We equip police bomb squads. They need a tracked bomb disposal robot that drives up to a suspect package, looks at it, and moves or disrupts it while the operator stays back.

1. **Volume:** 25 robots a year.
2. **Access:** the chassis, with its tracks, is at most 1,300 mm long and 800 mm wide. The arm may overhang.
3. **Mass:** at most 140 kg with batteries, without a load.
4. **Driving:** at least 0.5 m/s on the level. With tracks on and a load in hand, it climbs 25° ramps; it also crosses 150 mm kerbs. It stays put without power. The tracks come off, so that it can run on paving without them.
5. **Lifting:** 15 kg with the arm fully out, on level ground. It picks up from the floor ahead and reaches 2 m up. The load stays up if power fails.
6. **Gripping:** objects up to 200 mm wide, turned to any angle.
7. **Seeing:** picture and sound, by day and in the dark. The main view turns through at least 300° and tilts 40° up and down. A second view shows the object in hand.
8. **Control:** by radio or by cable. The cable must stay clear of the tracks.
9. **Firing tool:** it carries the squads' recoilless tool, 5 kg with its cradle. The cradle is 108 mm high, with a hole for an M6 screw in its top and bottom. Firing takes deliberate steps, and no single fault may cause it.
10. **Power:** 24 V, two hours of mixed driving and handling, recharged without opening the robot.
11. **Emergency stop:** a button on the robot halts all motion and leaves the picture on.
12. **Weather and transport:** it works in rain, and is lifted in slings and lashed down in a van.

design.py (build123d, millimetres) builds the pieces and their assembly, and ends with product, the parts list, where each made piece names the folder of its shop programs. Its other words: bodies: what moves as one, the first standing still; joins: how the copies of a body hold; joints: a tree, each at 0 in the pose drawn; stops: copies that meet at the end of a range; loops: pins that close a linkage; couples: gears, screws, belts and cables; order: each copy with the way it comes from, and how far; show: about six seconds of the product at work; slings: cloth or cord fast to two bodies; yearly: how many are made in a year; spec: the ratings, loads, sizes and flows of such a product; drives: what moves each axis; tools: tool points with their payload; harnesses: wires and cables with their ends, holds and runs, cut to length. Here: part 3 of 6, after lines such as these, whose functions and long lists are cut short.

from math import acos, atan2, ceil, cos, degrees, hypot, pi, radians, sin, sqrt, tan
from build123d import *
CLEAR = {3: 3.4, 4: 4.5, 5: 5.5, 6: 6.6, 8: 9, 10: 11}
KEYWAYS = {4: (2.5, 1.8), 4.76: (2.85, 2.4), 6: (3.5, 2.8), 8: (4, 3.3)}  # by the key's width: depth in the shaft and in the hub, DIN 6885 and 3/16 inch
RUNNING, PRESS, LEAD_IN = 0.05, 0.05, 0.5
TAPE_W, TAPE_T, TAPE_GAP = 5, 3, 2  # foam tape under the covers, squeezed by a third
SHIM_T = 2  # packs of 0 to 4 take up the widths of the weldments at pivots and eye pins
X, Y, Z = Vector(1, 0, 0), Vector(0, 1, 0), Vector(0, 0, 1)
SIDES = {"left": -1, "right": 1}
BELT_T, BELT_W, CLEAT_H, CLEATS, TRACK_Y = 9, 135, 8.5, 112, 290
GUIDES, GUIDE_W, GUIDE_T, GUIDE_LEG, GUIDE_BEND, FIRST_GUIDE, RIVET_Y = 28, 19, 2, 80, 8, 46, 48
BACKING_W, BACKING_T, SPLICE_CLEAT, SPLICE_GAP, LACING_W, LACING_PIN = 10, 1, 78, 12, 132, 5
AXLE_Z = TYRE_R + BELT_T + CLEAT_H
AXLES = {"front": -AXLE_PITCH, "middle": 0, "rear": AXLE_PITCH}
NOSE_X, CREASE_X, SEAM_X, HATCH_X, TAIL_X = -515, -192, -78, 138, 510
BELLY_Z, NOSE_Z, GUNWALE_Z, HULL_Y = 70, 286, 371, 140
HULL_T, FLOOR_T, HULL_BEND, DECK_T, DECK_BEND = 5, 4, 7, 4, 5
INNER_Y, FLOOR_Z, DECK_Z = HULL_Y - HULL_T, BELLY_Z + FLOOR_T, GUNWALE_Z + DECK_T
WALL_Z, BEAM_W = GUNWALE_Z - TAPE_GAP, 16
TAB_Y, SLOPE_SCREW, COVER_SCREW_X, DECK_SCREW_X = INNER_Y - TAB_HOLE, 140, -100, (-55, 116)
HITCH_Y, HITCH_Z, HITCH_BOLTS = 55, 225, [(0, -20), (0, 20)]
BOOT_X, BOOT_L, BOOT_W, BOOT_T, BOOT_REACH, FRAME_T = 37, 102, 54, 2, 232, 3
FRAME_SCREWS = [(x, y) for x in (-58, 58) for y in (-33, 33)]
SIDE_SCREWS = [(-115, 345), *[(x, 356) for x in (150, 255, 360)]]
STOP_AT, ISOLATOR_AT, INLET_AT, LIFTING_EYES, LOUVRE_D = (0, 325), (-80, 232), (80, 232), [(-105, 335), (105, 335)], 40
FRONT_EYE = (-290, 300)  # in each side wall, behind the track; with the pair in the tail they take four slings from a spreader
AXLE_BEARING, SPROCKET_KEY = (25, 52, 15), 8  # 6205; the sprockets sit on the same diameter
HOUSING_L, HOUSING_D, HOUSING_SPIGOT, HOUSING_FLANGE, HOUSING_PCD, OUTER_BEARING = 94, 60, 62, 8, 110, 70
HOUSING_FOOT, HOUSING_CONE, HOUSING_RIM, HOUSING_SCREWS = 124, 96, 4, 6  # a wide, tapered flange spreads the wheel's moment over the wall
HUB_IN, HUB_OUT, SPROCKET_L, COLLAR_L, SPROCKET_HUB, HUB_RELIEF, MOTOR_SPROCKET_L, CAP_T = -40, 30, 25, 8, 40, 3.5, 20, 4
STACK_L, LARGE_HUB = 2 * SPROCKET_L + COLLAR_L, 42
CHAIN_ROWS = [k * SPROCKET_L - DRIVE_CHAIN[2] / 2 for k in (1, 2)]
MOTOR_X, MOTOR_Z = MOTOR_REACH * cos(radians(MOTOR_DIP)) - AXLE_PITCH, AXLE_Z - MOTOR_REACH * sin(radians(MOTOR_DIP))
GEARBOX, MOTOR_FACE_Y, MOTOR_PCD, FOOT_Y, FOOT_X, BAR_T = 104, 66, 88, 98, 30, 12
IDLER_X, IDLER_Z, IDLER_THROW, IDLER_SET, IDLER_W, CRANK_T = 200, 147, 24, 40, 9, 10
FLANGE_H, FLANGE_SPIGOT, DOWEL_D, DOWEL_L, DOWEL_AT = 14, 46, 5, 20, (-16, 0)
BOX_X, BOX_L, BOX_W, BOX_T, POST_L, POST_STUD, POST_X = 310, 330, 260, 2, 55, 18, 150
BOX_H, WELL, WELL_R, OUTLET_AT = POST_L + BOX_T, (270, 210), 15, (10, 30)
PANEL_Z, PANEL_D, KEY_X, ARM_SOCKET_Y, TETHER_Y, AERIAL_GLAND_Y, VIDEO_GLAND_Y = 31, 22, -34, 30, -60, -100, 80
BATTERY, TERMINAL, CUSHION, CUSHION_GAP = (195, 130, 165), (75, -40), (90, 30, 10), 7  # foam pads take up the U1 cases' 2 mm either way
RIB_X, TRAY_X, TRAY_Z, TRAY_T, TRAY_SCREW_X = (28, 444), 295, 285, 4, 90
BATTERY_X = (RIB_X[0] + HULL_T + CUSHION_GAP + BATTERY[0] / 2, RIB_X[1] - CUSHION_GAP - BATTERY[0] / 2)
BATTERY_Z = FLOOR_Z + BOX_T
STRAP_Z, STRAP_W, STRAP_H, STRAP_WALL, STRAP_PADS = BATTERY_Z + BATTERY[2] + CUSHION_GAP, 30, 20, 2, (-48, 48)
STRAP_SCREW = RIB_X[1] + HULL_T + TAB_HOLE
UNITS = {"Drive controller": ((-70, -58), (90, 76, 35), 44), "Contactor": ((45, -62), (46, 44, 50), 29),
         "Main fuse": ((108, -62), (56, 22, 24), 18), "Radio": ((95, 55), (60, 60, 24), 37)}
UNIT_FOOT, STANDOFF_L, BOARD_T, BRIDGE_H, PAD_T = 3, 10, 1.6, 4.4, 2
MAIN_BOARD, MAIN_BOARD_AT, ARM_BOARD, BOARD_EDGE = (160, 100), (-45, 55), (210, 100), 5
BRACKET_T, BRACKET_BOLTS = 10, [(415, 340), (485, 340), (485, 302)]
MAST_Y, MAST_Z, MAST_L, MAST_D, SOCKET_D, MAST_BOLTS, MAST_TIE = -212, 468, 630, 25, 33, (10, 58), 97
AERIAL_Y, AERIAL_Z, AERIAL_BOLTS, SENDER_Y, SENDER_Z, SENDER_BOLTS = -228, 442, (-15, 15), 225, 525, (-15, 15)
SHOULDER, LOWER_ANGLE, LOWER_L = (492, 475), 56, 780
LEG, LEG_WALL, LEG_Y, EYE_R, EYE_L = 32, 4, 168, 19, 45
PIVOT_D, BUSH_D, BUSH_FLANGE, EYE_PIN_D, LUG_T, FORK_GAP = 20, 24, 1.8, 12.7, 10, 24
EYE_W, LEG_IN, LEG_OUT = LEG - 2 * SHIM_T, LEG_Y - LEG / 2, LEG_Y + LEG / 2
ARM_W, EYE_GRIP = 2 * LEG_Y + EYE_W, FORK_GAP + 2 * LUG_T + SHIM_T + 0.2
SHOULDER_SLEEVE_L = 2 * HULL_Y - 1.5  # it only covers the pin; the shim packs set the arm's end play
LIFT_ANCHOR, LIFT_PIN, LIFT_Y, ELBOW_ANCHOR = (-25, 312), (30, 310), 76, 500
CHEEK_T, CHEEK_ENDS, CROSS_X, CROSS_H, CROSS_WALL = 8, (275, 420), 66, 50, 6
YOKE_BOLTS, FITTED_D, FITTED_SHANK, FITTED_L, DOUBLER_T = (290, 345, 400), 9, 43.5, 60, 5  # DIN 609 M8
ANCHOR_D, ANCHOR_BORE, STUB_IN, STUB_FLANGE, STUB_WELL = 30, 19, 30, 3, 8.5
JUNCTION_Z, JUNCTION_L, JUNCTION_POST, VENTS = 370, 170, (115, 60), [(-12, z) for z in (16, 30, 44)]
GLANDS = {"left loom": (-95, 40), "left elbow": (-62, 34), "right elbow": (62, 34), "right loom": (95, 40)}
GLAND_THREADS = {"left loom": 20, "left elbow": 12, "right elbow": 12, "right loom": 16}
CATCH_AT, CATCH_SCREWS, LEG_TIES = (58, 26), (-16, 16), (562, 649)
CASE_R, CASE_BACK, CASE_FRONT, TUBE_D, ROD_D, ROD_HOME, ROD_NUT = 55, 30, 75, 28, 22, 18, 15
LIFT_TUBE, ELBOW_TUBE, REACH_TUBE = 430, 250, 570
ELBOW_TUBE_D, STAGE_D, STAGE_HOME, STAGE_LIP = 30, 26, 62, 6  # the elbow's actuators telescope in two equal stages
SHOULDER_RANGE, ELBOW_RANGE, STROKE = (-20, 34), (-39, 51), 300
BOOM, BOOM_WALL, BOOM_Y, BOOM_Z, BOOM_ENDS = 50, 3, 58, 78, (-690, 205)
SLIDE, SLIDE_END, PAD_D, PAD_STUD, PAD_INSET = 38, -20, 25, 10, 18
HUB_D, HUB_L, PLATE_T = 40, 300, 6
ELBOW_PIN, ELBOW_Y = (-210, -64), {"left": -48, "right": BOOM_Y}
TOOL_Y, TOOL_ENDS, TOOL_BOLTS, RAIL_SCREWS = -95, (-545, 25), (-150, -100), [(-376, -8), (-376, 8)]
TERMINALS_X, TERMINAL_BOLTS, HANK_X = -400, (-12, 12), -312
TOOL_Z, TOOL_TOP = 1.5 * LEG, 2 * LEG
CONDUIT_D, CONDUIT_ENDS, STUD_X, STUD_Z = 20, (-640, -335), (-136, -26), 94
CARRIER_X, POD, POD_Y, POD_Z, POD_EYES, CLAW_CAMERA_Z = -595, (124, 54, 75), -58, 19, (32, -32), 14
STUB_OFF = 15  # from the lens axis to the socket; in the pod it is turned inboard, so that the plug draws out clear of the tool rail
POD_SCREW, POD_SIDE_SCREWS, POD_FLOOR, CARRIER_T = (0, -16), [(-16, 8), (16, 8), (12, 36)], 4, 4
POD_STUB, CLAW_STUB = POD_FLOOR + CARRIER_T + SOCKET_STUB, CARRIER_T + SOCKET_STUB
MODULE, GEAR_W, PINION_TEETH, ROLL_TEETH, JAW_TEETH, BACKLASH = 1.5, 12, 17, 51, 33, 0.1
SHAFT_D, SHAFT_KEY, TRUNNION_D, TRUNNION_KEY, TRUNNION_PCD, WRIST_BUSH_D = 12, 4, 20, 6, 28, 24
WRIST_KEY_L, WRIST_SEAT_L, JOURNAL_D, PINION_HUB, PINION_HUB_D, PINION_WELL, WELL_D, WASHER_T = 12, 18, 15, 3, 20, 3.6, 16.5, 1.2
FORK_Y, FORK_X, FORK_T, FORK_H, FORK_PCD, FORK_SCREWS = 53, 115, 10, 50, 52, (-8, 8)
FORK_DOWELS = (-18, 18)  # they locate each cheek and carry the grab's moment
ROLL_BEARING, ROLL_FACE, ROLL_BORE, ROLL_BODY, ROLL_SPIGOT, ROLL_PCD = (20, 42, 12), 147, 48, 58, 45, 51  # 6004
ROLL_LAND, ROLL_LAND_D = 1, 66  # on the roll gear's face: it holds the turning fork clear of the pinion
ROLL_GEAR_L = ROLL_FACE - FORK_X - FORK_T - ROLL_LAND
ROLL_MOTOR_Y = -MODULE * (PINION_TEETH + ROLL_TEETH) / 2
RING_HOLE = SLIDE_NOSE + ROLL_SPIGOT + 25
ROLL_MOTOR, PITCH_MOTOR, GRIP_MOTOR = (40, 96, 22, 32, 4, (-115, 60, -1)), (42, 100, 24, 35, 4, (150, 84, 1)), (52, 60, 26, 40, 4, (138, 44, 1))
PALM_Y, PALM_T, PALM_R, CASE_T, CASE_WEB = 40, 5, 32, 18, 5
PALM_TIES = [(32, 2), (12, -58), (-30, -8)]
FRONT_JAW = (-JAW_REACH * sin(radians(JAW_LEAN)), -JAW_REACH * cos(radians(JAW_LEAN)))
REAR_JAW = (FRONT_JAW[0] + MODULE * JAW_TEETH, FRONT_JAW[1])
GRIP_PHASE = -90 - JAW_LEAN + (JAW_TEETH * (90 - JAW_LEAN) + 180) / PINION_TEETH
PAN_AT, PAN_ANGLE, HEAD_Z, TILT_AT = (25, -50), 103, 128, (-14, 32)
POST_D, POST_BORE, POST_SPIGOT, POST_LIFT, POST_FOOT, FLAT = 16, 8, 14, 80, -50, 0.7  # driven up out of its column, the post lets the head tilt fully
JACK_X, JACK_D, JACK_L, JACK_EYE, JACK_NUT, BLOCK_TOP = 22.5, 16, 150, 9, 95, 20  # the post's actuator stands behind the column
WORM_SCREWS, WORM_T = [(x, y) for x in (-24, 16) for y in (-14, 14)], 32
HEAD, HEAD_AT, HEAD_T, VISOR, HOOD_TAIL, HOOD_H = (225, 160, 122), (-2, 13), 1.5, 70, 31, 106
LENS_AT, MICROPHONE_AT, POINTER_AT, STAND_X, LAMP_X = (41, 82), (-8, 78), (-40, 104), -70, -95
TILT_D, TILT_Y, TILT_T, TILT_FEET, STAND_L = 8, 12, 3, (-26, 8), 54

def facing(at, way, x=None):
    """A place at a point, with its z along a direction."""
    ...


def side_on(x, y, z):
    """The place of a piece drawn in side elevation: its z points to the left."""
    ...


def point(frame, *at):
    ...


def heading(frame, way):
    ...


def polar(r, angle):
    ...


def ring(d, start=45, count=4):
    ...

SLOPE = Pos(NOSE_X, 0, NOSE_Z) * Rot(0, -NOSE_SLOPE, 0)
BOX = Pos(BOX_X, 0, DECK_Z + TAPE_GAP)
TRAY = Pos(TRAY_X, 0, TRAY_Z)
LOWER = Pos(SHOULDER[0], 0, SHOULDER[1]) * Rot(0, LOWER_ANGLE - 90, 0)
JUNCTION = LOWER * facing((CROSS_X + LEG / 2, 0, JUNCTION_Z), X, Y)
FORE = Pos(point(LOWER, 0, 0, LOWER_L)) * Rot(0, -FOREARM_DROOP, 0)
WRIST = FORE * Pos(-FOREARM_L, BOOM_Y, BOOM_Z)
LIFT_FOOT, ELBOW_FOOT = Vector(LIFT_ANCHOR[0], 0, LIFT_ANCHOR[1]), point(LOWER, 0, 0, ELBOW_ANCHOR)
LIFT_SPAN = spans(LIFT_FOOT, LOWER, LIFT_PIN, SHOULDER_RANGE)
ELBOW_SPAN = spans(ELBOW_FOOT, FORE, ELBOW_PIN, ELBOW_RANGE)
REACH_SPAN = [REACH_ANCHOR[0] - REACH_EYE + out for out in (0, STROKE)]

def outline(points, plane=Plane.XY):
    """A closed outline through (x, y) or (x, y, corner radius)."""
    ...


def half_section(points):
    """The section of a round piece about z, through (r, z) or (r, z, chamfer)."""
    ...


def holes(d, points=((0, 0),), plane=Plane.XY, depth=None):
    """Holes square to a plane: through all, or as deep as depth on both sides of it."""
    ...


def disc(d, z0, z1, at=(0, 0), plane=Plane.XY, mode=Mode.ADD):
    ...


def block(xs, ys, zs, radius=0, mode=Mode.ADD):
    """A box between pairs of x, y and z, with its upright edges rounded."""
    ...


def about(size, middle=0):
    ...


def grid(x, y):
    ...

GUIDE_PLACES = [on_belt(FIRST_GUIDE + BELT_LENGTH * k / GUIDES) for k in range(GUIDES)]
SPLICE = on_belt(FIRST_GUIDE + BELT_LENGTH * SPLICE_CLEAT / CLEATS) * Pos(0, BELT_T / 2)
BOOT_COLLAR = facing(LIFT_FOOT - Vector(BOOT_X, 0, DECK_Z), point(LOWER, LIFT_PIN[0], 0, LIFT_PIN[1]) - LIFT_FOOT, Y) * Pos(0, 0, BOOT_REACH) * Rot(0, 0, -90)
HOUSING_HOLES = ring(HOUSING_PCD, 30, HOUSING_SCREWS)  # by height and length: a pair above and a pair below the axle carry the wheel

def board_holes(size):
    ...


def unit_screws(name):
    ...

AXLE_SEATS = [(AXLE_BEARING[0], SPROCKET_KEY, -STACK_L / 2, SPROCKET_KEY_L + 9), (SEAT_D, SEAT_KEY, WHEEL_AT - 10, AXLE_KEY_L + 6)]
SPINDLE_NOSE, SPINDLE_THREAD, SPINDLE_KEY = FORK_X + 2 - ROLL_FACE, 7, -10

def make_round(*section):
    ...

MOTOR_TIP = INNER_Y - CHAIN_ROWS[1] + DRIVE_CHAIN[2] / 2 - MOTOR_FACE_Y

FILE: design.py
def make_tilt_output():
    with BuildPart() as shaft:
        disc(TILT_D - RUNNING, -WORM_T, 2 * TILT_Y + TILT_T + 7)
        block((TILT_D / 2 - 1, TILT_D), about(TILT_D), about(10, TILT_Y + TILT_T), mode=Mode.SUBTRACT)
    return shaft.part


def make_post_actuator():
    """About its rod's eye, with the rod drawn in."""
    with BuildPart() as case:
        disc(JACK_D - RUNNING, JACK_EYE, JACK_EYE + JACK_L)
        chamfer(case.edges().sort_by(Axis.Z)[-1], 1)
        disc(JACK_EYE + 0.1, JACK_EYE, JACK_NUT, mode=Mode.SUBTRACT)
        disc(JACK_EYE + 2.1, JACK_NUT - POST_LIFT, JACK_NUT + ROD_NUT, mode=Mode.SUBTRACT)
    return case.part


def make_post_rod():
    with BuildPart() as rod:
        block(about(JACK_EYE), about(JACK_EYE), about(10))
        disc(JACK_EYE, 5, JACK_NUT)
        disc(JACK_EYE + 2, JACK_NUT, JACK_NUT + ROD_NUT)
        holes(CLEAR[4], plane=Plane.YZ)
    return rod.part


def actuator_tube(start, end, span):
    disc(TUBE_D, start, end, plane=Plane.YZ)
    disc(ROD_D + 0.1, start, end, plane=Plane.YZ, mode=Mode.SUBTRACT)
    disc(ROD_D + 3, end - 6 - ROD_NUT - span[1] + span[0], end - 6, plane=Plane.YZ, mode=Mode.SUBTRACT)


def make_actuator(tube=None, span=None, bore=PIVOT_D):
    """Gear case and pancake motor about the pivot z, with the cover tube along x."""
    r = bore / 2
    with BuildPart() as case:
        revolve(half_section([(r, -CASE_BACK), (34, -CASE_BACK, 3), (34, -22), (CASE_R, -22, 6), (CASE_R, 24, 3), (48, 24), (48, 29), (53, 29), (53, 42, 3),
                              (45, 42), (45, 56, 4), (35, 56), (35, 68, 4), (22, 68), (22, CASE_FRONT, 1), (r, CASE_FRONT)]), Axis.Z)
        disc(34, 40, 66, plane=Plane.YZ)
        disc(18, 29, 39, polar(CASE_R - 2, 160))
        disc(7, 39, 42, polar(CASE_R + 2.5, 160))  # the cover's screw
        if tube:
            actuator_tube(ROD_HOME, tube, span)
    return case.part


STAGE = (ELBOW_SPAN[1] - ELBOW_SPAN[0]) / 2


def stage_bore(d, end):
    """The way of the next stage and its guide, which stays 80 mm inside at full stroke."""
    disc(d + 0.1, STAGE_HOME, end, plane=Plane.YZ, mode=Mode.SUBTRACT)
    disc(d + 1.1, STAGE_HOME, ELBOW_TUBE - STAGE_LIP, plane=Plane.YZ, mode=Mode.SUBTRACT)


def stage_rod(d, end, origin=0):
    disc(d, STAGE_HOME - origin, end - origin, plane=Plane.YZ)
    disc(d + 1, STAGE_HOME - origin, ELBOW_TUBE - STAGE_LIP - STAGE - origin, plane=Plane.YZ)


def make_elbow_actuator():
    with BuildPart() as case:
        add(make_actuator(bore=ANCHOR_D))
        disc(ELBOW_TUBE_D, ROD_HOME, ELBOW_TUBE, plane=Plane.YZ)
        disc(ELBOW_TUBE_D + 3, ELBOW_TUBE - 16, ELBOW_TUBE - 2, plane=Plane.YZ)  # the wiper's collar
        stage_bore(STAGE_D, ELBOW_TUBE)
    return case.part


def make_elbow_stage():
    with BuildPart() as stage:
        stage_rod(STAGE_D, ELBOW_TUBE + 3)
        stage_bore(ROD_D, ELBOW_TUBE + 3)
    return stage.part


def make_elbow_rod():
    """From its eye back along -x."""
    with BuildPart() as rod:
        stage_rod(ROD_D, ELBOW_SPAN[0] + 13, ELBOW_SPAN[0])
        holes(EYE_PIN_D)
    return rod.part


def make_extension_tube():
    with BuildPart() as tube:
        actuator_tube(66, REACH_TUBE, REACH_SPAN)
    return tube.part


def make_actuator_rod(tube, span):
    """From its eye back along -x to the ball nut."""
    nut = tube - 6 - span[1]
    with BuildPart() as rod:
        disc(ROD_D, nut, 13, plane=Plane.YZ)
        disc(ROD_D + 2.9, nut - ROD_NUT, nut, plane=Plane.YZ)
        holes(EYE_PIN_D)
    return rod.part


def make_battery():
    with BuildPart() as battery:
        block(about(BATTERY[0]), about(BATTERY[1]), (0, BATTERY[2]), 5)
        for s in (-1, 1):
            disc(16, BATTERY[2], BATTERY[2] + 5, (s * TERMINAL[0], TERMINAL[1]))
    return battery.part


def make_terminal_boot():  # it grips the battery's post and covers the lug, whose lead leaves along x
    with BuildPart() as boot:
        revolve(half_section([(0, 0), (11, 0), (11, 19, 2), (0, 19)]), Axis.Z)
        disc(15, 0, 21, (0, 9), Plane.YZ)
        disc(15.8, 0, 17, mode=Mode.SUBTRACT)
        disc(12, 0, 21, (0, 9), Plane.YZ, Mode.SUBTRACT)
    return boot.part


def make_tray_unit(name):
    _, (length, width, height), half = UNITS[name]
    with BuildPart() as unit:
        block(about(length), about(2 * half + 12), (0, UNIT_FOOT), 3)
        block(about(length), about(width), (0, height), 3)
        holes(CLEAR[4], [(0, -half), (0, half)])
    return unit.part


WHIP_AT = (-24, -16)


def make_aerial():
    with BuildPart() as aerial:
        block((-62, 0), about(56), (-20, 22), 4)
        disc(12, 22, 50, WHIP_AT)
        disc(2.5, 50, 1000, WHIP_AT)
        holes(5, [(y, 0) for y in AERIAL_BOLTS], Plane.YZ, 12)
    return aerial.part


def make_video_sender():
    with BuildPart() as sender:
        block((-78, 0), about(40), (-25, 105), 4)
        disc(9, 105, 125, (-50, 0))
        disc(4, 125, 400, (-50, 0))
        disc(7, -80, -78, (0, 27), Plane.YZ)  # the channel switch's cap
        block((-47, -15), (-20, -19), (46, 78), mode=Mode.SUBTRACT)  # its window
        holes(6, [(0, z) for z in SENDER_BOLTS], Plane.YZ, POST_STUD + 2)
    return sender.part


def make_pod_unit(bezel):
    """A camera or lamp that stands on the pod's floor, with its bezel at the mouth and an M8 socket behind."""
    mouth = POD[2] - POD_FLOOR + 0.2
    with BuildPart() as unit:
        revolve(half_section([(3, 0), (22, 0), (22, mouth), (bezel, mouth), (bezel, mouth + 7, 2), (18, mouth + 7), (18, mouth - 2), (0, mouth - 2), (0, 12), (3, 12)]), Axis.Z)
        disc(8, -POD_STUB, 0, (0, STUB_OFF))
    return unit.part


def make_glass(d):
    return make_round((0, 0), (d / 2, 0), (d / 2, 3), (d / 3, 5), (0, 6))


def make_claw_camera():
    with BuildPart() as camera:
        block(about(76), about(72), (0, 88), 5)
        for y in (-24, -4):
            disc(13, 88, 91, (-24, y))
        disc(24, 88, 100, (-22, 20))
        for s in (-1, 1):  # the side covers and their screws
            block(about(1, s * 38.5), about(60), (3, 85))
            for y, z in grid(24, 35):
                disc(6, *about(2, s * 40), (y, 44 + z), Plane.YZ)
        disc(8, -CLAW_STUB, 0, (0, STUB_OFF))  # M8 socket
        holes(6, [(-22, 0), (22, 0)], depth=12)
    return camera.part


def make_zoom_camera():
    """It stands on its 1/4-20 tripod thread."""
    axis, front = LENS_AT[1] - HEAD_T - STAND_L, HEAD_AT[0] - HEAD[0] / 2 - STAND_X
    with BuildPart() as camera:
        block((-28, 55), about(52), (0, 54), 4)
        disc(48, front - 5, -28, (0, axis), Plane.YZ)
        disc(43, front - 5, front, (0, axis), Plane.YZ, Mode.SUBTRACT)
        holes(6.35, depth=9)
    return camera.part


def make_floodlight():
    with BuildPart() as lamp:
        for x, w, h, r in ((22, 100, 52, 18), (10, 136, 74, 16), (-34, 146, 80, 12)):
            with BuildSketch(Plane.YZ.offset(x)):
                with Locations((0, 72)):
                    RectangleRounded(w, h, r)
        loft(ruled=True)
        block((-56, -30), about(122), (108, 111), 8)
    return lamp.part


def make_floodlight_lens():
    with BuildPart() as lens:
        with BuildSketch(Plane.YZ.offset(-34)):
            with Locations((0, 71)):
                RectangleRounded(136, 68, 10)
        extrude(amount=-7)
        fillet(lens.faces().sort_by(Axis.X)[0].edges(), 4)
        with Locations((-44.4, 0, 71)), GridLocations(1, 12, 1, 10):  # flutes spread the beam
            Cylinder(4, 52, mode=Mode.SUBTRACT)
    return lens.part


def make_floodlight_guard():
    with BuildPart() as guard:
        for z in (80, 94):
            block((-44, -34), about(144), about(2.5, z), 2)
            block((-41.5, -34), about(137), about(2.5, z), mode=Mode.SUBTRACT)
        block((-44, -41.5), about(4), (80, 108))
    return guard.part


def make_floodlight_foot():
    with BuildPart() as foot:
        block(about(22), about(30), (0, 32), 3)
        revolve(half_section([(0, 0), (20, 0), (20, 6, 4), (0, 6)]), Axis.Z)
        disc(15, -16.5, 16.5, (0, 20), Plane.XZ)
        extrude(outline(ring(12, 0, 6), Plane.XZ.shift_origin((0, 0, 20))), 21, both=True)  # the pivot bolt's head and nut
        disc(10, -12, 0)
    return foot.part


def make_terminal_box():
    with BuildPart() as box:
        block(about(40), about(42), (-44, 0), 3)
        for z in (-8, -36):  # the cover's screws
            disc(5, -21.5, -20, (12, z), Plane.YZ)
        holes(5, [(x, 0) for x in TERMINAL_BOLTS], depth=12)
    return box.part


def make_safety_key():
    with BuildPart() as switch:
        disc(14, 0, 4)
        block(about(16), about(2), (4, 18), 0.8)
    return switch.part


def make_tie_mount(seat=None):
    """A base with a bridge along x for a cable tie; seat: the diameter of a tube along y that it sits on."""
    with BuildPart() as mount:
        block(about(14), about(12), (-2.5 if seat else 0, 1.2), 2)
        block(about(11), about(4), (1.2, BRIDGE_H))
        block(about(6), about(4), (1.2, BRIDGE_H - 1.2), mode=Mode.SUBTRACT)
        if seat:
            holes(seat, [(0, -seat / 2)], Plane.XZ)
    return mount.part


def make_hank_strap():
    """A tie round the tool rail and the hank's turns."""
    with BuildPart() as strap:
        block(about(LEG + 2.4), (-6.6, LEG + 1.2), (-2, 2), 1)
        block(about(LEG), (-5.4, LEG), (-2, 2), mode=Mode.SUBTRACT)
    return strap.part


def make_leg_tie():
    with BuildPart() as strap:
        block(about(LEG + 2.4), about(LEG + 2.4), about(4), 1)
        block((LEG / 2, LEG / 2 + 5), about(6), about(6))
        block(about(LEG), about(LEG), about(6), mode=Mode.SUBTRACT)
    return strap.part


def make_mast_tie():
    with BuildPart() as strap:
        disc(SOCKET_D + 2.4, -2, 2)
        block((SOCKET_D / 2, SOCKET_D / 2 + 5), about(6), about(6))
        holes(SOCKET_D)
    return strap.part


def make_tool_lead():
    """A hank of five turns, taped together at the origin."""
    with BuildPart() as hank:
        for k, (radius, swing) in enumerate(((47, -8), (58, 5), (53, 7), (61, -5), (42, 2))):
            with Locations(Pos(0, 6 * (k - 2)) * Rot(0, swing, 0) * facing((0, 0, -radius), Y, X)):
                Torus(radius, 2.2)
        block(about(6), about(LEG), about(5.4))
    return hank.part


# ---- Where each copy stands, on which body, and in which order it is fitted
# Screws and nuts without a nylon insert go in with medium thread locker
PLACES, BODIES, JOINS, JOINTS, COUPLES, LOOPS, STOPS, DRIVES = {}, {"hull": []}, [], [], [], [], [], []
MOUNTS = {}


def place(body, piece, *places):
    """Enters copies of a piece on a body, and gives their names."""
    first = len(PLACES.setdefault(piece, []))
    PLACES[piece] += places
    names = [f"{piece}-{first + k + 1}" for k in range(len(places))]
    BODIES.setdefault(body, []).extend(names)
    return names


def where(name):
    piece, _, number = name.rpartition("-")
    return PLACES[piece][int(number) - 1]


def fit(steps, body, piece, *places, way=Z, travel=40, join=(), before=()):
    """Places copies and adds the steps that fit them; each comes from its own direction way.

    join: how, and to which copies. before: the moves further out, where one straight move isn't enough.
    """
    names, ways = place(body, piece, *places), {}
    for name, at in zip(names, places):
        ways.setdefault(tuple(round(v, 5) + 0 for v in heading(at, way)), []).append(name)
        JOINS.extend([name, other, join[0]] for other in join[1:])
    for direction, some in ways.items():
        steps.append({"put": some, **({"path": [Vector(direction) * travel, *before]} if before else {"from": direction, "travel": travel})})
    return names


def together(steps, names, way, travel=40):
    steps.append({"put": names, "from": way, "travel": travel})
    return names


def bring(steps, name, group, way, travel):
    steps += [{"group": name, "steps": group}, {"put": ["@" + name], "from": way, "travel": travel}]


def on(frame, points, z=0, way=Z):
    return [frame * facing((*p, z), way, X) for p in points]


def hinge(name, parent, child, at, axis=Y, **more):
    JOINTS.append({"name": name, "type": "hinge", "on": parent, "moves": child, "at": at, "axis": axis, **more})


def drive(joint, by, rated, peak, speed):
    DRIVES.append({"joint": joint, "by": by, "rated": rated, "peak": peak, "speed": speed, "brake": True})


def bearing(steps, fixed, turning, piece, at, way):
    return together(steps, place(fixed, piece + " outer ring", at) + place(turning, piece + " inner ring", at), heading(at, way))


def cap(steps, body, *ends):
    """A cap and its screw on each shaft end."""
    fit(steps, body, "Shaft cap", *ends, travel=10)
    fit(steps, body, "Button screw M8x20", *[end * Pos(0, 0, CAP_T) for end in ends], travel=22)


def end_screw(steps, body, seat):
    """Holds a wheel on a gearmotor's shaft."""
    fit(steps, body, "Shaft washer", seat, travel=10)
    fit(steps, body, "Button screw M4x10", seat * Pos(0, 0, WASHER_T), travel=15)


def in_keyseat(frame, d, key, z):
    return frame * facing((d / 2 - KEYWAYS[key][0], 0, z), X, Z)


def cross_pin(steps, body, piece, centre, length):
    fit(steps, body, piece, side_on(centre.X, length / 2, centre.Z), travel=length + 10)
    cap(steps, body, *[facing(centre + Y * (s * length / 2), Y * s) for s in (-1, 1)])


def arm_pivot(steps, frame):
    """The lower arm's eyes on a pin, with a shim pack inside each."""
    fit(steps, "lower arm", "Pivot shim", *[frame * facing((0, s * LEG_IN, 0), Y * s, X) for s in (-1, 1)], way=X)
    cross_pin(steps, "lower arm", "Pivot pin", frame.position, ARM_W)


def eye_pin(steps, body, middle):
    half = FORK_GAP / 2 + LUG_T
    pin = fit(steps, body, "Eye pin", middle * Pos(0, 0, half), travel=55)
    fit(steps, body, "Pin shim", middle * Pos(0, 0, -half - SHIM_T), way=-Z, travel=10)
    fit(steps, body, "Pin clip", middle * Pos(0, 0, half - EYE_GRIP - 1.22), way=-X, travel=16, join=("snap", *pin))


def panel_unit(steps, body, piece, at, wall=BOX_T, nut="Panel nut M22"):
    names = fit(steps, body, piece, at)
    fit(steps, body, nut, at * facing((0, 0, -wall), -Z, X), travel=8 if "gland" in piece else 32)
    return names


def tie_mounts(steps, body, piece, base, **places):
    MOUNTS.update(zip(places, fit(steps, body, piece, *places.values(), travel=6, join=("glue", base))))


def mount_board(steps, body, piece, frame, size):
    fit(steps, body, piece, frame * Pos(0, 0, STANDOFF_L), travel=70)
    fit(steps, body, "Button screw M3x6", *on(frame, board_holes(size), STANDOFF_L + BOARD_T))

def lift_actuator(name, parent, link, foot, eye, span, motor_side, staged=False):
    """An actuator on its anchor pin, whose rod closes a loop with the link that it pushes."""
    piece, way, length = name.split()[1].capitalize(), (eye - foot).normalized(), (eye - foot).length
    parts = {"actuator": foot, **({"stage": foot + way * ((length - span[0]) / 2)} if staged else {}), "rod": eye}
    unit = [place(f"{name} {part}", f"{piece} {part}", facing(at, motor_side, way))[0] for part, at in parts.items()]
    hinge(name + " anchor", parent, name + " actuator", foot)
    home, out = [(end - length) / (1 + staged) for end in span]
    for k, (outer, inner) in enumerate(zip(parts, list(parts)[1:])):
        joint = name + (" stroke" if inner == "rod" else " stage")
        JOINTS.append({"name": joint, "type": "slide", "on": f"{name} {outer}", "moves": f"{name} {inner}", "at": eye, "axis": way, "range": [home, out]})
        STOPS.extend([{"joint": joint, "at": home, "between": [unit[0], unit[k + 1]]}, {"joint": joint, "at": out, "between": unit[k:k + 2]}])
    if staged:
        COUPLES.append({"follows": name + " stage", "drive": name + " stroke", "ratio": 1, "between": unit[1:], "unit": True})
    LOOPS.append({"between": [name + " rod", link], "at": eye, "axis": Y})
    return unit


# The hull: TIG welded in a fixture, then powder coated
ORDER = []
floor = fit(ORDER, "hull", "Hull floor", Pos())
walls = [fit(ORDER, "hull", "Hull side", side_on(0, y, 0), way=Z * -s, join=("weld", *floor))[0] for s, y in ((-1, -INNER_Y), (1, HULL_Y))]
fit(ORDER, "hull", "Floor bar", *[facing((MOTOR_X + s * FOOT_X, 0, FLOOR_Z), Z, Y) for s in (-1, 1)], travel=320, join=("weld", *floor))
fit(ORDER, "hull", "Battery tray", Pos(sum(BATTERY_X) / 2, 0, FLOOR_Z), travel=320, join=("weld", *floor))
for x, piece in zip(RIB_X, ("Slotted rib", "Hull rib")):
    rib = fit(ORDER, "hull", piece, facing((x, 0, 0), X, Y), way=Y, travel=320, join=("weld", *floor, *walls))
fit(ORDER, "hull", "Hull tab", facing((STRAP_SCREW, 0, STRAP_Z), Z, -X), travel=150, join=("weld", *rib))
for s, wall in zip((-1, 1), walls):
    seats = [TRAY * Pos(x, 0) for x in (-TRAY_SCREW_X, TRAY_SCREW_X)]
    fit(ORDER, "hull", "Hull tab", *[seat * facing((0, s * TAB_Y, 0), Z, Y * s) for seat in seats], travel=110, join=("weld", wall))
    seats = [SLOPE * Pos(SLOPE_SCREW, 0)] + [Pos(x, 0, GUNWALE_Z) for x in (COVER_SCREW_X, *DECK_SCREW_X, BOX_X - POST_X, BOX_X + POST_X)]
    fit(ORDER, "hull", "Hull tab", *[seat * facing((0, s * TAB_Y, 0), Z, Y * s) for seat in seats], join=("weld", wall))
fit(ORDER, "hull", "Deck beam", *[facing((x, 0, WALL_Z), Z, Y) for x in (SEAM_X, HATCH_X)], join=("weld", *walls))
hitch = facing((NOSE_X, HITCH_Y, HITCH_Z), -X, Z)
fit(ORDER, "hull", "Hitch", hitch)
fit(ORDER, "hull", "Button screw M8x20", *on(hitch, HITCH_BOLTS, HULL_T))
fit(ORDER, "hull", "Lock nut M8", *on(hitch, HITCH_BOLTS, -FLOOR_T, -Z), travel=15)
for s in (-1, 1):
    bracket = fit(ORDER, "hull", "Shoulder bracket", side_on(0, s * (HULL_Y + BRACKET_T / 2) + BRACKET_T / 2, 0), way=Z * -s)
    outside = lambda x, z: facing((x, s * (HULL_Y + BRACKET_T), z), Y * s)
    fit(ORDER, "hull", "Pivot bush", outside(*SHOULDER), join=("press", *bracket))
    fit(ORDER, "hull", "Button screw M8x25", *[outside(*p) for p in BRACKET_BOLTS])
    fit(ORDER, "hull", "Lock nut M8", *[facing((x, s * INNER_Y, z), Y * -s) for x, z in BRACKET_BOLTS], before=[Z * 120])
    fit(ORDER, "hull", "Button screw M4x8", *[facing((x, s * HULL_Y, z), Y * s) for x, z in SIDE_SCREWS], travel=12)  # they close the threads for accessories
tail_wall = facing((TAIL_X, 0, 0), X, Y)
panel_unit(ORDER, "hull", "Stop button", tail_wall * Pos(*STOP_AT), FLOOR_T)
fit(ORDER, "hull", "Isolator", tail_wall * Pos(*ISOLATOR_AT, -FLOOR_T), way=-Z, travel=36, before=[Z * 200])
fit(ORDER, "hull", "Panel nut M22", tail_wall * Pos(*ISOLATOR_AT))
panel_unit(ORDER, "hull", "Louvre", tail_wall * Pos(*INLET_AT), FLOOR_T, "Panel nut M40")
fit(ORDER, "hull", "Lifting eye", *on(tail_wall, LIFTING_EYES))
fit(ORDER, "hull", "Lock nut M10", *on(tail_wall, LIFTING_EYES, -FLOOR_T, -Z), travel=15)

# The drive train: each motor turns its front axle, that the middle one, and that the rear one
STACKS = {"front": ["Small sprocket"], "middle": ["Small sprocket", "Small sprocket", "Axle collar"],
          "rear": ["Sprocket spacer", "Small sprocket", "Axle collar"]}
for side, s in SIDES.items():
    stack, idlers = {}, {}
    for row, x in AXLES.items():
        wheel, frame, unit = f"{side} {row} wheel", facing((x, s * INNER_Y, AXLE_Z), Y * s, Z), []
        housing = fit(unit, "hull", "Axle housing", frame)
        bearings = [bearing(unit, "hull", wheel, "Axle bearing", frame * Pos(0, 0, OUTER_BEARING), Z)]
        fit(unit, "hull", "Axle seal", frame * Pos(0, 0, HOUSING_L - 8), join=("press", *housing))
        axle = fit(unit, wheel, "Axle", frame, travel=160)
        fit(unit, wheel, "Bearing spacer", frame * Pos(0, 0, AXLE_BEARING[2]), way=-Z, travel=135)
        bearings.append(bearing(unit, "hull", wheel, "Axle bearing", frame, -Z))
        JOINS += [[rings[0], *housing, "press"] for rings in bearings]
        for piece, sizes in zip(("Sprocket key", "Axle key"), AXLE_SEATS):
            fit(unit, wheel, piece, in_keyseat(frame, *sizes[:3]), travel=10)
        bring(ORDER, f"{side} {row} axle", unit, Y * s, 70)
        fit(ORDER, "hull", "Cap screw M6x18", *on(frame, HOUSING_HOLES, HULL_T + HOUSING_RIM))
        fit(ORDER, "hull", "Lock nut M6", *on(frame, HOUSING_HOLES, 0, -Z), travel=62, before=[Z * 260])
        seats = [min(SPROCKET_L * (k + 1), STACK_L) for k in range(3)]
        stack[row] = [fit(ORDER, wheel, piece, frame * Pos(0, 0, -seats[k]), way=-Z, travel=STACK_L - SPROCKET_L * k + 1, before=[Z * 260])[0]
                      for k, piece in enumerate(STACKS[row])]
        if row == "front":
            unit, seat = [], frame * Pos(0, 0, -seats[1])
            stack[row] += fit(unit, wheel, "Large sprocket", seat, way=-Z, join=("weld", *fit(unit, wheel, "Sprocket hub", seat)))
            ORDER += [{"group": f"{side} large sprocket", "steps": unit}, {"put": [f"@{side} large sprocket"], "path": [Y * (-34 * s), Z * 260]}]
        cap(ORDER, wheel, frame * facing((0, 0, -STACK_L), -Z))
        hinge(f"{side} drive" if row == "middle" else wheel, "hull", wheel, frame.position)
    for row, hand, depth in zip(("front", "rear"), (-1, 1), CHAIN_ROWS):
        idler, unit = f"{side} {row} idler", []
        frame = Pos(hand * IDLER_X, s * INNER_Y, IDLER_Z) * Rot(0, hand * IDLER_SET, 0) * facing((0, 0, 0), Y * -s, Z)
        seat, outside = frame * Pos(IDLER_THROW, 0, depth), frame * facing((0, 0, -HULL_T), -Z, X)
        crank = fit(unit, "hull", "Tensioner", frame)
        fit(unit, "hull", "Dowel", frame * facing((*DOWEL_AT, CRANK_T), -Z), join=("press", *crank))
        fit(unit, "hull", f"{row.capitalize()} idler post", frame * Pos(IDLER_THROW, 0, CRANK_T))
        rings = place(idler, "Idler", facing(seat.position, Y, Z)) + place("hull", "Idler inner ring", seat * Pos(0, 0, -IDLER_W / 2))
        idlers[row] = together(unit, rings, Y * -s)[0]
        fit(unit, "hull", f"{row.capitalize()} idler bolt", seat * Pos(0, 0, IDLER_W / 2), travel=60)
        ORDER += [{"group": idler, "steps": unit}, {"put": ["@" + idler], "path": [Y * (-30 * s), Z * 260]}]
        fit(ORDER, "hull", "Tensioner flange", outside)
        fit(ORDER, "hull", "Tensioner bolt", outside * Pos(0, 0, FLANGE_H))
        hinge(idler, "hull", idler, seat.position)
    frame, output, unit = facing((MOTOR_X, s * MOTOR_FACE_Y, MOTOR_Z), Y * s, X), f"{side} motor output", []
    turned = facing(frame.position, Y * s, Z)
    motor = together(unit, place("hull", "Drive motor", frame) + place(output, "Drive motor shaft", turned), Z)
    fit(unit, "hull", "Motor bracket", frame * Rot(0, 0, 90 + 90 * s))
    fit(unit, "hull", "Button screw M8x20", *on(frame, ring(MOTOR_PCD), HULL_T))
    pinion = fit(unit, output, "Motor sprocket", turned * facing((0, 0, MOTOR_TIP), -Z, X), way=-Z)
    cap(unit, output, frame * Pos(0, 0, MOTOR_TIP))
    tie_mounts(unit, "hull", "Tie mount", motor[0], **{side + " gearbox": Pos(MOTOR_X, s * 28, MOTOR_Z + GEARBOX / 2)})
    ORDER += [{"group": f"{side} motor", "steps": unit}, {"put": [f"@{side} motor"], "path": [Z * 1, X * 8, Z * 100, X * -30, Z * 220]}]
    fit(ORDER, "hull", "Cap screw M8x16", *[Pos(MOTOR_X + x, s * FOOT_Y, FLOOR_Z + BAR_T + HULL_T) for x in (-FOOT_X, FOOT_X)], travel=20)
    hinge(output, "hull", output, frame.position)
    drive(f"{side} drive", motor, 90, 150, 194)  # the controller limits the peak
    for k, (row, hand) in enumerate((("front", -1), ("rear", 1))):
        chain = place("hull", "Axle chain", facing((0, s * (INNER_Y - CHAIN_ROWS[k]), AXLE_Z), Y * hand, Z))
        ORDER.append({"put": chain, "in_place": "wound"})
        COUPLES += [{"follows": f"{side} {row} {follower}", "drive": f"{side} drive", "between": [other, stack["middle"][k]], "belt": chain[0]}
                    for follower, other in (("wheel", stack[row][k]), ("idler", idlers[row]))]
    chain = place("hull", "Motor chain", facing((AXLES["front"], s * (INNER_Y - CHAIN_ROWS[1]), AXLE_Z), Y, Z))
    ORDER.append({"put": chain, "in_place": "wound"})
    COUPLES.append({"follows": output, "drive": f"{side} front wheel", "between": [*pinion, stack["front"][1]], "belt": chain[0]})
    frame = facing((FRONT_EYE[0], s * HULL_Y, FRONT_EYE[1]), Y * s, X)
    fit(ORDER, "hull", "Lifting eye", frame)
    fit(ORDER, "hull", "Lock nut M10", frame * facing((0, 0, -HULL_T), -Z, X), travel=15)

# Batteries and the electronics tray
for name, x, sides, slid in zip(("front battery", "rear battery"), BATTERY_X, ((-1, 1), (1,)), ([X * 120], [])):
    unit = []
    battery = fit(unit, "hull", "Battery", Pos(x, 0, BATTERY_Z))
    fit(unit, "hull", "Battery pad", *[facing((x + s * BATTERY[0] / 2, 0, BATTERY_Z + BATTERY[2] / 2), X * s, Z) for s in sides], join=("glue", *battery))
    ORDER += [{"group": name, "steps": unit}, {"put": ["@" + name], "path": [*slid, Z * 320]}]
unit = []
strap = fit(unit, "hull", "Battery strap", Pos(0, 0, STRAP_Z + STRAP_H / 2))
fit(unit, "hull", "Battery pad", *on(Pos(), [(x + u, 0) for x in BATTERY_X for u in STRAP_PADS], STRAP_Z, -Z), join=("glue", *strap))
ORDER += [{"group": "battery strap", "steps": unit}, {"put": ["@battery strap"], "path": [X * 15, Z * 35, X * -20, Z * 20, X * -1000]}]
fit(ORDER, "hull", "Button screw M6x12", Pos(STRAP_SCREW, 0, STRAP_Z + STRAP_WALL))
tie_mounts(ORDER, "hull", "Tie mount", *strap, **{side: Pos(75, s * 8, STRAP_Z + STRAP_H) for side, s in SIDES.items()})
BATTERY_LEADS = {(1, -1): X, (1, 1): -Y, (2, -1): -Y, (2, 1): X}  # by battery and end: the way that the lead leaves its post
for (k, s), out in BATTERY_LEADS.items():
    fit(ORDER, "hull", "Terminal boot", where(f"Battery-{k}") * facing((s * TERMINAL[0], TERMINAL[1], BATTERY[2]), Z, out), travel=20, join=("press", f"Battery-{k}"))
unit = []
tray = fit(unit, "hull", "Electronics tray", TRAY)
fit(unit, "hull", "Standoff", *on(TRAY * Pos(*MAIN_BOARD_AT), board_holes(MAIN_BOARD)), way=-Z, join=("press", *tray))
mount_board(unit, "hull", "Main board", TRAY * Pos(*MAIN_BOARD_AT), MAIN_BOARD)
for name, (centre, _, _) in UNITS.items():
    fit(unit, "hull", name, TRAY * Pos(*centre, TRAY_T))
    fit(unit, "hull", "Button screw M4x8", *on(TRAY, unit_screws(name), TRAY_T + UNIT_FOOT))
ORDER += [{"group": "electronics", "steps": unit}, {"put": ["@electronics"], "from": Z, "travel": 250}]
fit(ORDER, "hull", "Button screw M6x12", *on(TRAY, grid(TRAY_SCREW_X, TAB_Y), TRAY_T), travel=15)

# The shoulder's actuators stand on a pin under the deck
lifts = {}
for side, s in SIDES.items():
    lifts[side] = lift_actuator(f"{side} shoulder", "hull", "lower arm", LIFT_FOOT + Y * (s * LIFT_Y), point(LOWER, LIFT_PIN[0], s * LIFT_Y, LIFT_PIN[1]), LIFT_SPAN, Y * -s)
    ORDER.append({"put": lifts[side], "path": [X * 20, Z * 150]})
    fit(ORDER, "hull", "Short spacer", facing(LIFT_FOOT + Y * (s * INNER_Y), Y * -s, X), way=X, travel=60)
cross_pin(ORDER, "hull", "Anchor pin", LIFT_FOOT, 2 * HULL_Y)
up_the_tubes = heading(BOOT_COLLAR, Z)
fit(ORDER, "hull", "Deck seal", Pos(0, 0, WALL_Z), way=up_the_tubes, travel=560, join=("glue", *walls))
fit(ORDER, "hull", "Nose seal", Pos(0, 0, -TAPE_GAP) * SLOPE, join=("glue", *walls))
fit(ORDER, "hull", "Deck", Pos(0, 0, GUNWALE_Z), way=up_the_tubes, travel=560)
fit(ORDER, "hull", "Button screw M6x12", *[Pos(x, s * TAB_Y, DECK_Z) for x in DECK_SCREW_X for s in (-1, 1)])
for side, s in SIDES.items():
    frame = Pos(BOOT_X, s * LIFT_Y, DECK_Z)
    boot = fit(ORDER, f"{side} shoulder actuator", "Boot", frame, way=up_the_tubes, travel=560)
    fit(ORDER, "hull", "Boot frame", frame * Pos(0, 0, BOOT_T), way=up_the_tubes, travel=560)
    fit(ORDER, "hull", "Button screw M4x10", *on(frame, FRAME_SCREWS, BOOT_T + FRAME_T), travel=15)
    fit(ORDER, f"{side} shoulder actuator", "Boot ring", frame * BOOT_COLLAR, travel=380, join=("crimp", lifts[side][0], *boot))
tie_mounts(ORDER, "right shoulder actuator", "Tube saddle", lifts["right"][0], tube=where(lifts["right"][0]) * facing((BOOT_REACH + 40, 0, TUBE_D / 2), Z, -Y))

# The box on the rear deck
fit(ORDER, "hull", "Battery hatch", Pos(0, 0, GUNWALE_Z), travel=2, before=[X * 420])
fit(ORDER, "hull", "Sealing washer", *on(BOX, grid(POST_X, TAB_Y), -TAPE_GAP), travel=10)
unit = []
fit(unit, "hull", "Well seal", BOX, way=-Z, join=("glue", *fit(unit, "hull", "Electronics box", BOX)))
panel_unit(unit, "hull", "Key switch", BOX * facing((KEY_X, -BOX_W / 2, PANEL_Z), -Y, X))
for piece, s, y in (("Socket", -1, ARM_SOCKET_Y), ("Tether socket", 1, TETHER_Y)):
    panel_unit(unit, "hull", piece, BOX * facing((s * BOX_L / 2, y, PANEL_Z), X * s, Y))
panel_unit(unit, "hull", "Louvre", BOX * facing((BOX_L / 2, *OUTLET_AT), X, Y), nut="Panel nut M40")
for s, y in ((-1, AERIAL_GLAND_Y), (1, VIDEO_GLAND_Y)):
    panel_unit(unit, "hull", "Lead gland", BOX * facing((s * BOX_L / 2, y, PANEL_Z), X * s, Y), nut="Panel nut M12")
bring(ORDER, "deck box", unit, X, 420)
fit(ORDER, "hull", "Spacer bolt", *on(BOX, grid(POST_X, TAB_Y), BOX_T), travel=80)
fit(ORDER, "hull", "Arm plug", where("Socket-1") * Pos(0, 0, 14), travel=15)
fit(ORDER, "hull", "Dust cap", where("Tether socket-1") * Pos(0, 0, 14))

# Wheels; each track is laid open round the soft tyres and closed by its lacing's pin, and the tyres are then inflated
for side, s in SIDES.items():
    tyres = []
    for row, x in AXLES.items():
        wheel, frame = f"{side} {row} wheel", facing((x, s * TRACK_Y, AXLE_Z), Y * s, Z)
        tyres.append(together(ORDER, [place(wheel, piece, frame)[0] for piece in ("Tyre", "Rim")] + place(wheel, "Valve", frame * Pos(0, 65)), Y * s, 90)[0])
        fit(ORDER, wheel, "Wheel cap", frame * Pos(0, 0, HUB_OUT))
        fit(ORDER, wheel, "Wheel bolt", frame * Pos(0, 0, HUB_OUT + CAP_T))
    frame, unit = side_on(0, s * TRACK_Y, AXLE_Z), []
    belt = together(unit, place("hull", "Track belt", frame) + place("hull", "Track lacing", *[frame * SPLICE * Rot(0, turn, 0) for turn in (0, 180)]), -Y)
    fit(unit, "hull", "Track guide", *[frame * at * facing((0, GUIDE_T, 0), -Y, Z) for at in GUIDE_PLACES], travel=10)
    fit(unit, "hull", "Rivet strip", *[frame * at * facing((0, BELT_T, 0), Y, Z) for at in GUIDE_PLACES], travel=12)
    fit(unit, "hull", "Track rivet", *[frame * at * facing((0, BELT_T + BACKING_T, z), Y) for at in GUIDE_PLACES for z in (-RIVET_Y, RIVET_Y)], travel=20)
    ORDER += [{"group": f"{side} track", "steps": unit}, {"put": [f"@{side} track"], "in_place": "wound"}]
    frame *= SPLICE * facing((0, 0, -s * LACING_W / 2), Z * -s, Y)
    pin = fit(ORDER, "hull", "Lacing pin", frame, travel=LACING_W + 10)
    fit(ORDER, "hull", "Lacing clip", frame * Pos(0, 0, -LACING_W - 0.92), way=-X, travel=12, join=("snap", *pin))
    COUPLES.append({"follows": f"{side} rear wheel", "drive": f"{side} front wheel", "between": [tyres[2], tyres[0]], "belt": belt[0]})

# The lower arm: two legs with welded eyes, on a TIG welded yoke
ladder = []
crossmember = fit(ladder, "lower arm", "Crossmember", LOWER * facing((CROSS_X, 0, LIFT_PIN[1]), X, Y))
fit(ladder, "lower arm", "Shoulder lug", *[LOWER * side_on(LIFT_PIN[0], s * LIFT_Y + y, LIFT_PIN[1]) for s in (-1, 1) for y in (-FORK_GAP / 2, FORK_GAP / 2 + LUG_T)],
    way=-X, join=("weld", *crossmember))
for s in (-1, 1):
    fit(ladder, "lower arm", "Arm cheek", LOWER * side_on(0, s * (LEG_IN - CHEEK_T / 2) + CHEEK_T / 2, 0), way=Z * -s, join=("weld", *crossmember))
for side, s in SIDES.items():
    unit = []
    leg = fit(unit, "lower arm", "Leg", LOWER * facing((0, s * LEG_Y, 0), -X, Z))
    fit(unit, "lower arm", "Leg eye", LOWER * facing((0, s * LEG_Y, 0), Y, Z), LOWER * facing((0, s * LEG_Y, LOWER_L), Y, -Z), way=-X, join=("weld", *leg))
    bring(ladder, f"{side} leg", unit, Y * s, 40)
    fit(ladder, "lower arm", "Leg doubler", LOWER * facing((0, s * (LEG_OUT + DOUBLER_T / 2), 0), -X, Z), way=Y * s)
    fit(ladder, "lower arm", "Fitted bolt", *[LOWER * facing((0, s * (LEG_OUT + DOUBLER_T), z), Y * s) for z in YOKE_BOLTS], travel=65)
    fit(ladder, "lower arm", "Lock nut M8", *[LOWER * facing((0, s * (LEG_IN - CHEEK_T), z), Y * -s) for z in YOKE_BOLTS], travel=18)
bring(ORDER, "ladder", ladder, up_the_tubes, 100)
fit(ORDER, "lower arm", "Shoulder sleeve", LOWER * side_on(0, SHOULDER_SLEEVE_L / 2, 0), way=X)
arm_pivot(ORDER, LOWER)
for s in (-1, 1):
    eye_pin(ORDER, "lower arm", LOWER * facing((LIFT_PIN[0], s * LIFT_Y, LIFT_PIN[1]), Y * -s, Z))
hinge("shoulder", "hull", "lower arm", LOWER.position, range=SHOULDER_RANGE)
drive("shoulder", lifts["left"], 940, 1350, 3)  # both actuators push, on a lever of 215 to 311 mm; one is named

unit = []
junction = fit(unit, "lower arm", "Junction box", JUNCTION)
fit(unit, "lower arm", "Standoff", *on(JUNCTION, board_holes(ARM_BOARD)), way=-Z, join=("press", *junction))
mount_board(unit, "lower arm", "Arm board", JUNCTION, ARM_BOARD)
fit(unit, "lower arm", "Vent plug", *[JUNCTION * facing((-BOX_W / 2, *at), -X) for at in VENTS], travel=8, join=("press", *junction))
frame, seats = JUNCTION * facing((-BOX_W / 2, *CATCH_AT), -X, Y), [(u, 0) for u in CATCH_SCREWS]
fit(unit, "lower arm", "Lid catch", frame)
fit(unit, "lower arm", "Button screw M4x10", *on(frame, seats, 1.5))
fit(unit, "lower arm", "Lock nut M4", *on(frame, seats, -BOX_T, -Z), travel=10)
panel_unit(unit, "lower arm", "Large gland", JUNCTION * facing((ARM_SOCKET_Y, -JUNCTION_L / 2, PANEL_Z), -Y, X))
glands = {name: panel_unit(unit, "lower arm", {"left loom": "Loom gland", "right loom": "Small gland"}.get(name, "Lead gland"), JUNCTION * facing((y, JUNCTION_L / 2, z), Y, X),
                           nut=f"Panel nut M{GLAND_THREADS[name]}")[0] for name, (y, z) in GLANDS.items()}
bring(ORDER, "junction box", unit, heading(JUNCTION, Z), 80)
fit(ORDER, "lower arm", "Spacer bolt", *on(JUNCTION, grid(*JUNCTION_POST), BOX_T), travel=80)
fit(ORDER, "lower arm", "Lock nut M6", *on(JUNCTION, grid(*JUNCTION_POST)[1::2], 0, -Z), travel=20)
ties = place("lower arm", "Leg tie", *[LOWER * Pos(0, -LEG_Y, z) for z in LEG_TIES])
ORDER.append({"put": ties, "in_place": "tied"})
JOINS += [[each, "Leg-1", "tie"] for each in ties]

# The forearm: boom and tool rail, TIG welded to one hub
arm, boom_line = [], FORE * Pos(0, BOOM_Y, BOOM_Z)
boom = fit(arm, "forearm", "Boom", boom_line)
plates = [fit(arm, "forearm", "Elbow plate", FORE * side_on(0, BOOM_Y + s * (BOOM + PLATE_T) / 2 + PLATE_T / 2, 0), way=Z * -s, join=("weld", *boom))[0] for s in (-1, 1)]
hub = fit(arm, "forearm", "Elbow hub", FORE * side_on(0, HUB_L / 2, 0), travel=200, join=("weld", *plates))
tie = fit(arm, "forearm", "Forearm tie", FORE * facing((ELBOW_PIN[0], 0, LEG / 2), Z, Y), way=-X, travel=100, join=("weld", *plates))
rail = fit(arm, "forearm", "Tool rail", FORE * Pos(0, TOOL_Y, TOOL_Z), join=("weld", *tie))
fit(arm, "forearm", "Rail plate", FORE * side_on(0, TOOL_Y - LEG / 2, 0), travel=50, join=("weld", *rail, *hub, *tie))
fit(arm, "forearm", "Elbow lug", *[FORE * facing((ELBOW_PIN[0], middle + y, ELBOW_PIN[1]), Y, Z) for middle in ELBOW_Y.values() for y in (FORK_GAP / 2, -FORK_GAP / 2 - LUG_T)],
    way=-X, join=("weld", *tie))
conduits = fit(arm, "forearm", "Conduit", *[FORE * facing((0, BOOM_Y + s * (BOOM + CONDUIT_D) / 2, STUD_Z + 3), X, Y * s) for s in (-1, 1)], way=X, join=("weld", *boom))
fit(arm, "forearm", "Boom stud", *[FORE * side_on(x, BOOM_Y - BOOM / 2, STUD_Z) for x in STUD_X], join=("weld", *boom))
fit(arm, "forearm", "Camera carrier", FORE * facing((CARRIER_X, 0, 0), X, Y), way=-Y, join=("weld", *boom))
for conduit in conduits:
    fit(arm, "forearm", "Large cable bush", *[where(conduit) * facing(Z * x, Z * s) for x, s in zip(CONDUIT_ENDS, (-1, 1))], travel=8, join=("press", conduit))
fit(arm, "forearm", "Pivot bush", *[FORE * facing((0, s * HUB_L / 2, 0), Y * s) for s in (-1, 1)], join=("press", *hub))
fit(arm, "forearm", "Slide pad", *[boom_line * facing(X * (BOOM_ENDS[0] + PAD_INSET) - way * (BOOM / 2 - BOOM_WALL), way) for way in (Y, Z, -Y, -Z)], travel=4, join=("press", *boom))
on_hub = lambda y, angle: FORE * Rot(0, angle, 0) * Pos(0, y, HUB_D / 2)
tie_mounts(arm, "forearm", "Hub saddle", hub[0], left_hub=on_hub(-84, 180), right_hub=on_hub(112, 180), behind=on_hub(3, 90), over=on_hub(PAN_AT[1] + POST_D, 0))
tie_mounts(arm, "forearm", "Tie mount", boom[0], boom=boom_line * facing((-258, BOOM / 2, 16), Y, -X), drop=boom_line * facing((-305, BOOM / 2, -14), Y, (-0.4, 0, -0.9)))
unit = []
slide = fit(unit, "slide", "Slide tube", boom_line)
fit(unit, "slide", "Slide pad", *[boom_line * facing(X * (SLIDE_END - PAD_INSET) + way * SLIDE / 2, way) for way in (Y, Z, -Y, -Z)], join=("press", *slide))
bring(arm, "slide", unit, heading(FORE, X), 1000)
fit(arm, "slide", "Large cable bush", boom_line * facing((RING_HOLE, SLIDE / 2, 0), Y), travel=8, join=("press", *slide))
tie_mounts(arm, "slide", "Tie mount", slide[0], slide=boom_line * facing((-736, SLIDE / 2, -8), Y, (-1, 0, 0.35)))

# The roll unit in the slide's nose
roll, axis = [], WRIST * facing((ROLL_FACE, 0, 0), X, Y)
housing = fit(roll, "slide", "Roll housing", axis)
unit = []
spindle = fit(unit, "fork", "Roll spindle", axis)
for z, way in ((0, -Z), (ROLL_BORE - ROLL_BEARING[2], Z)):
    JOINS.append([bearing(unit, "slide", "fork", "Roll bearing", axis * Pos(0, 0, z), way)[1], *spindle, "press"])
bring(roll, "spindle", unit, heading(axis, -Z), 60)
slip_ring = together(roll, place("slide", "Slip ring", axis * Pos(0, 0, ROLL_BORE + 3)) + place("fork", "Slip ring rotor", axis * Pos(0, 0, ROLL_BORE - 15)), heading(axis, Z), 80)
JOINS += [[slip_ring[0], *housing, "glue"], [slip_ring[1], *spindle, "glue"]]  # bedded in silicone, which takes up their run-out
fit(roll, "slide", "Roll plate", axis * Pos(0, 0, -PLATE_T), way=-Z)
fit(roll, "slide", "Button screw M4x12", *on(axis, ring(ROLL_PCD), -PLATE_T, -Z))
frame, teeth, land = axis * Pos(ROLL_MOTOR_Y, 0), -ROLL_GEAR_L, -ROLL_GEAR_L - ROLL_LAND
motor = together(roll, place("slide", "Roll motor", frame * Rot(180, 0, 0)) + place("roll pinion", "Roll motor shaft", frame * Rot(180, 0, 0)), heading(axis, Z))
fit(roll, "slide", "Button screw M4x12", *on(frame, ring(ROLL_MOTOR[3]), -PLATE_T, -Z))
pinion = fit(roll, "roll pinion", "Pinion", frame * Pos(0, 0, teeth), way=-Z)
end_screw(roll, "roll pinion", frame * facing((0, 0, teeth + PINION_WELL), -Z))
fit(roll, "fork", "Roll key", in_keyseat(axis, ROLL_BEARING[0], TRUNNION_KEY, SPINDLE_KEY), travel=4)
gear = fit(roll, "fork", "Roll gear", axis * Pos(0, 0, teeth), way=-Z)
fit(roll, "fork", "Spindle nut", axis * facing((0, 0, land), -Z))
unit = []
base = fit(unit, "fork", "Fork base", axis * Pos(0, 0, land - FORK_T))
fit(unit, "fork", "Dowel", *[WRIST * facing((FORK_X + FORK_T / 2, s * (FORK_Y + PLATE_T - DOWEL_L), z), Y * s) for s in (-1, 1) for z in FORK_DOWELS], travel=20, join=("press", *base))
bring(roll, "fork base", unit, heading(axis, -Z), 40)
fit(roll, "fork", "Cap screw M5x20", *on(axis, ring(FORK_PCD), land - FORK_T, -Z))
JOINTS.append({"name": "extension", "type": "slide", "on": "forearm", "moves": "slide", "at": point(boom_line, BOOM_ENDS[0], 0), "axis": heading(FORE, -X), "range": (0, STROKE)})
hinge("claw roll", "slide", "fork", axis.position, heading(axis, Z))
hinge("roll pinion", "slide", "roll pinion", frame.position, heading(axis, Z))
COUPLES.append({"follows": "roll pinion", "drive": "claw roll", "ratio": -ROLL_TEETH / PINION_TEETH, "between": pinion + gear})
drive("claw roll", motor, 30, 40, 31)

# The grab: two jaws geared together, on hexagon shafts
grab, lid_face = [], WRIST * side_on(0, PALM_Y, 0)
fit(grab, "palm", "Gear case", lid_face)
frame = lid_face * facing((0, 0, CASE_T), -Z, X)
turned = lid_face * Rot(0, 0, GRIP_PHASE)
motor = together(grab, place("palm", "Grip motor", frame) + place("grip pinion", "Grip motor shaft", turned * facing((0, 0, CASE_T), -Z, X)), -Y)
fit(grab, "palm", "Countersunk screw M4x10", *on(frame, ring(GRIP_MOTOR[3]), CASE_WEB - 0.1))
tie_mounts(grab, "palm", "Palm saddle", motor[0], palm=WRIST * Pos(0, 13) * Rot(0, -65, 0) * Pos(0, 0, GRIP_MOTOR[0] / 2))
pinion = fit(grab, "grip pinion", "Pinion", turned * Pos(0, 0, 0.5), way=-Z)
end_screw(grab, "grip pinion", turned * facing((0, 0, 0.5 + PINION_WELL), -Z))
JAWS = {"front jaw": FRONT_JAW, "rear jaw": REAR_JAW}
gears = [fit(grab, jaw, "Jaw gear", lid_face * Pos(*at, 0.5), way=-Z)[0] for jaw, at in JAWS.items()]
for s, plate, stub, screw in ((1, "Palm plate", "Idle trunnion", "Countersunk screw M4x30"), (-1, "Drive palm plate", "Drive trunnion", "Countersunk screw M4x12")):
    unit, frame = [], WRIST * facing((0, s * PALM_Y, 0), Y * s, X)
    fit(unit, "palm", plate, WRIST * side_on(0, s * (PALM_Y + PALM_T / 2) + PALM_T / 2, 0))
    fit(unit, "palm", stub, frame * Pos(0, 0, PALM_T))
    fit(unit, "palm", "Countersunk screw M4x10", *on(frame, ring(TRUNNION_PCD), 0.1, -Z))
    bring(grab, plate.lower(), unit, Y * s, 30)
    if s > 0:
        fit(grab, "palm", "Palm tie", *on(lid_face, PALM_TIES, CASE_T))
    fit(grab, "palm", screw, *[WRIST * facing((x, s * (PALM_Y + PALM_T - 0.1), z), Y * s) for x, z in PALM_TIES])
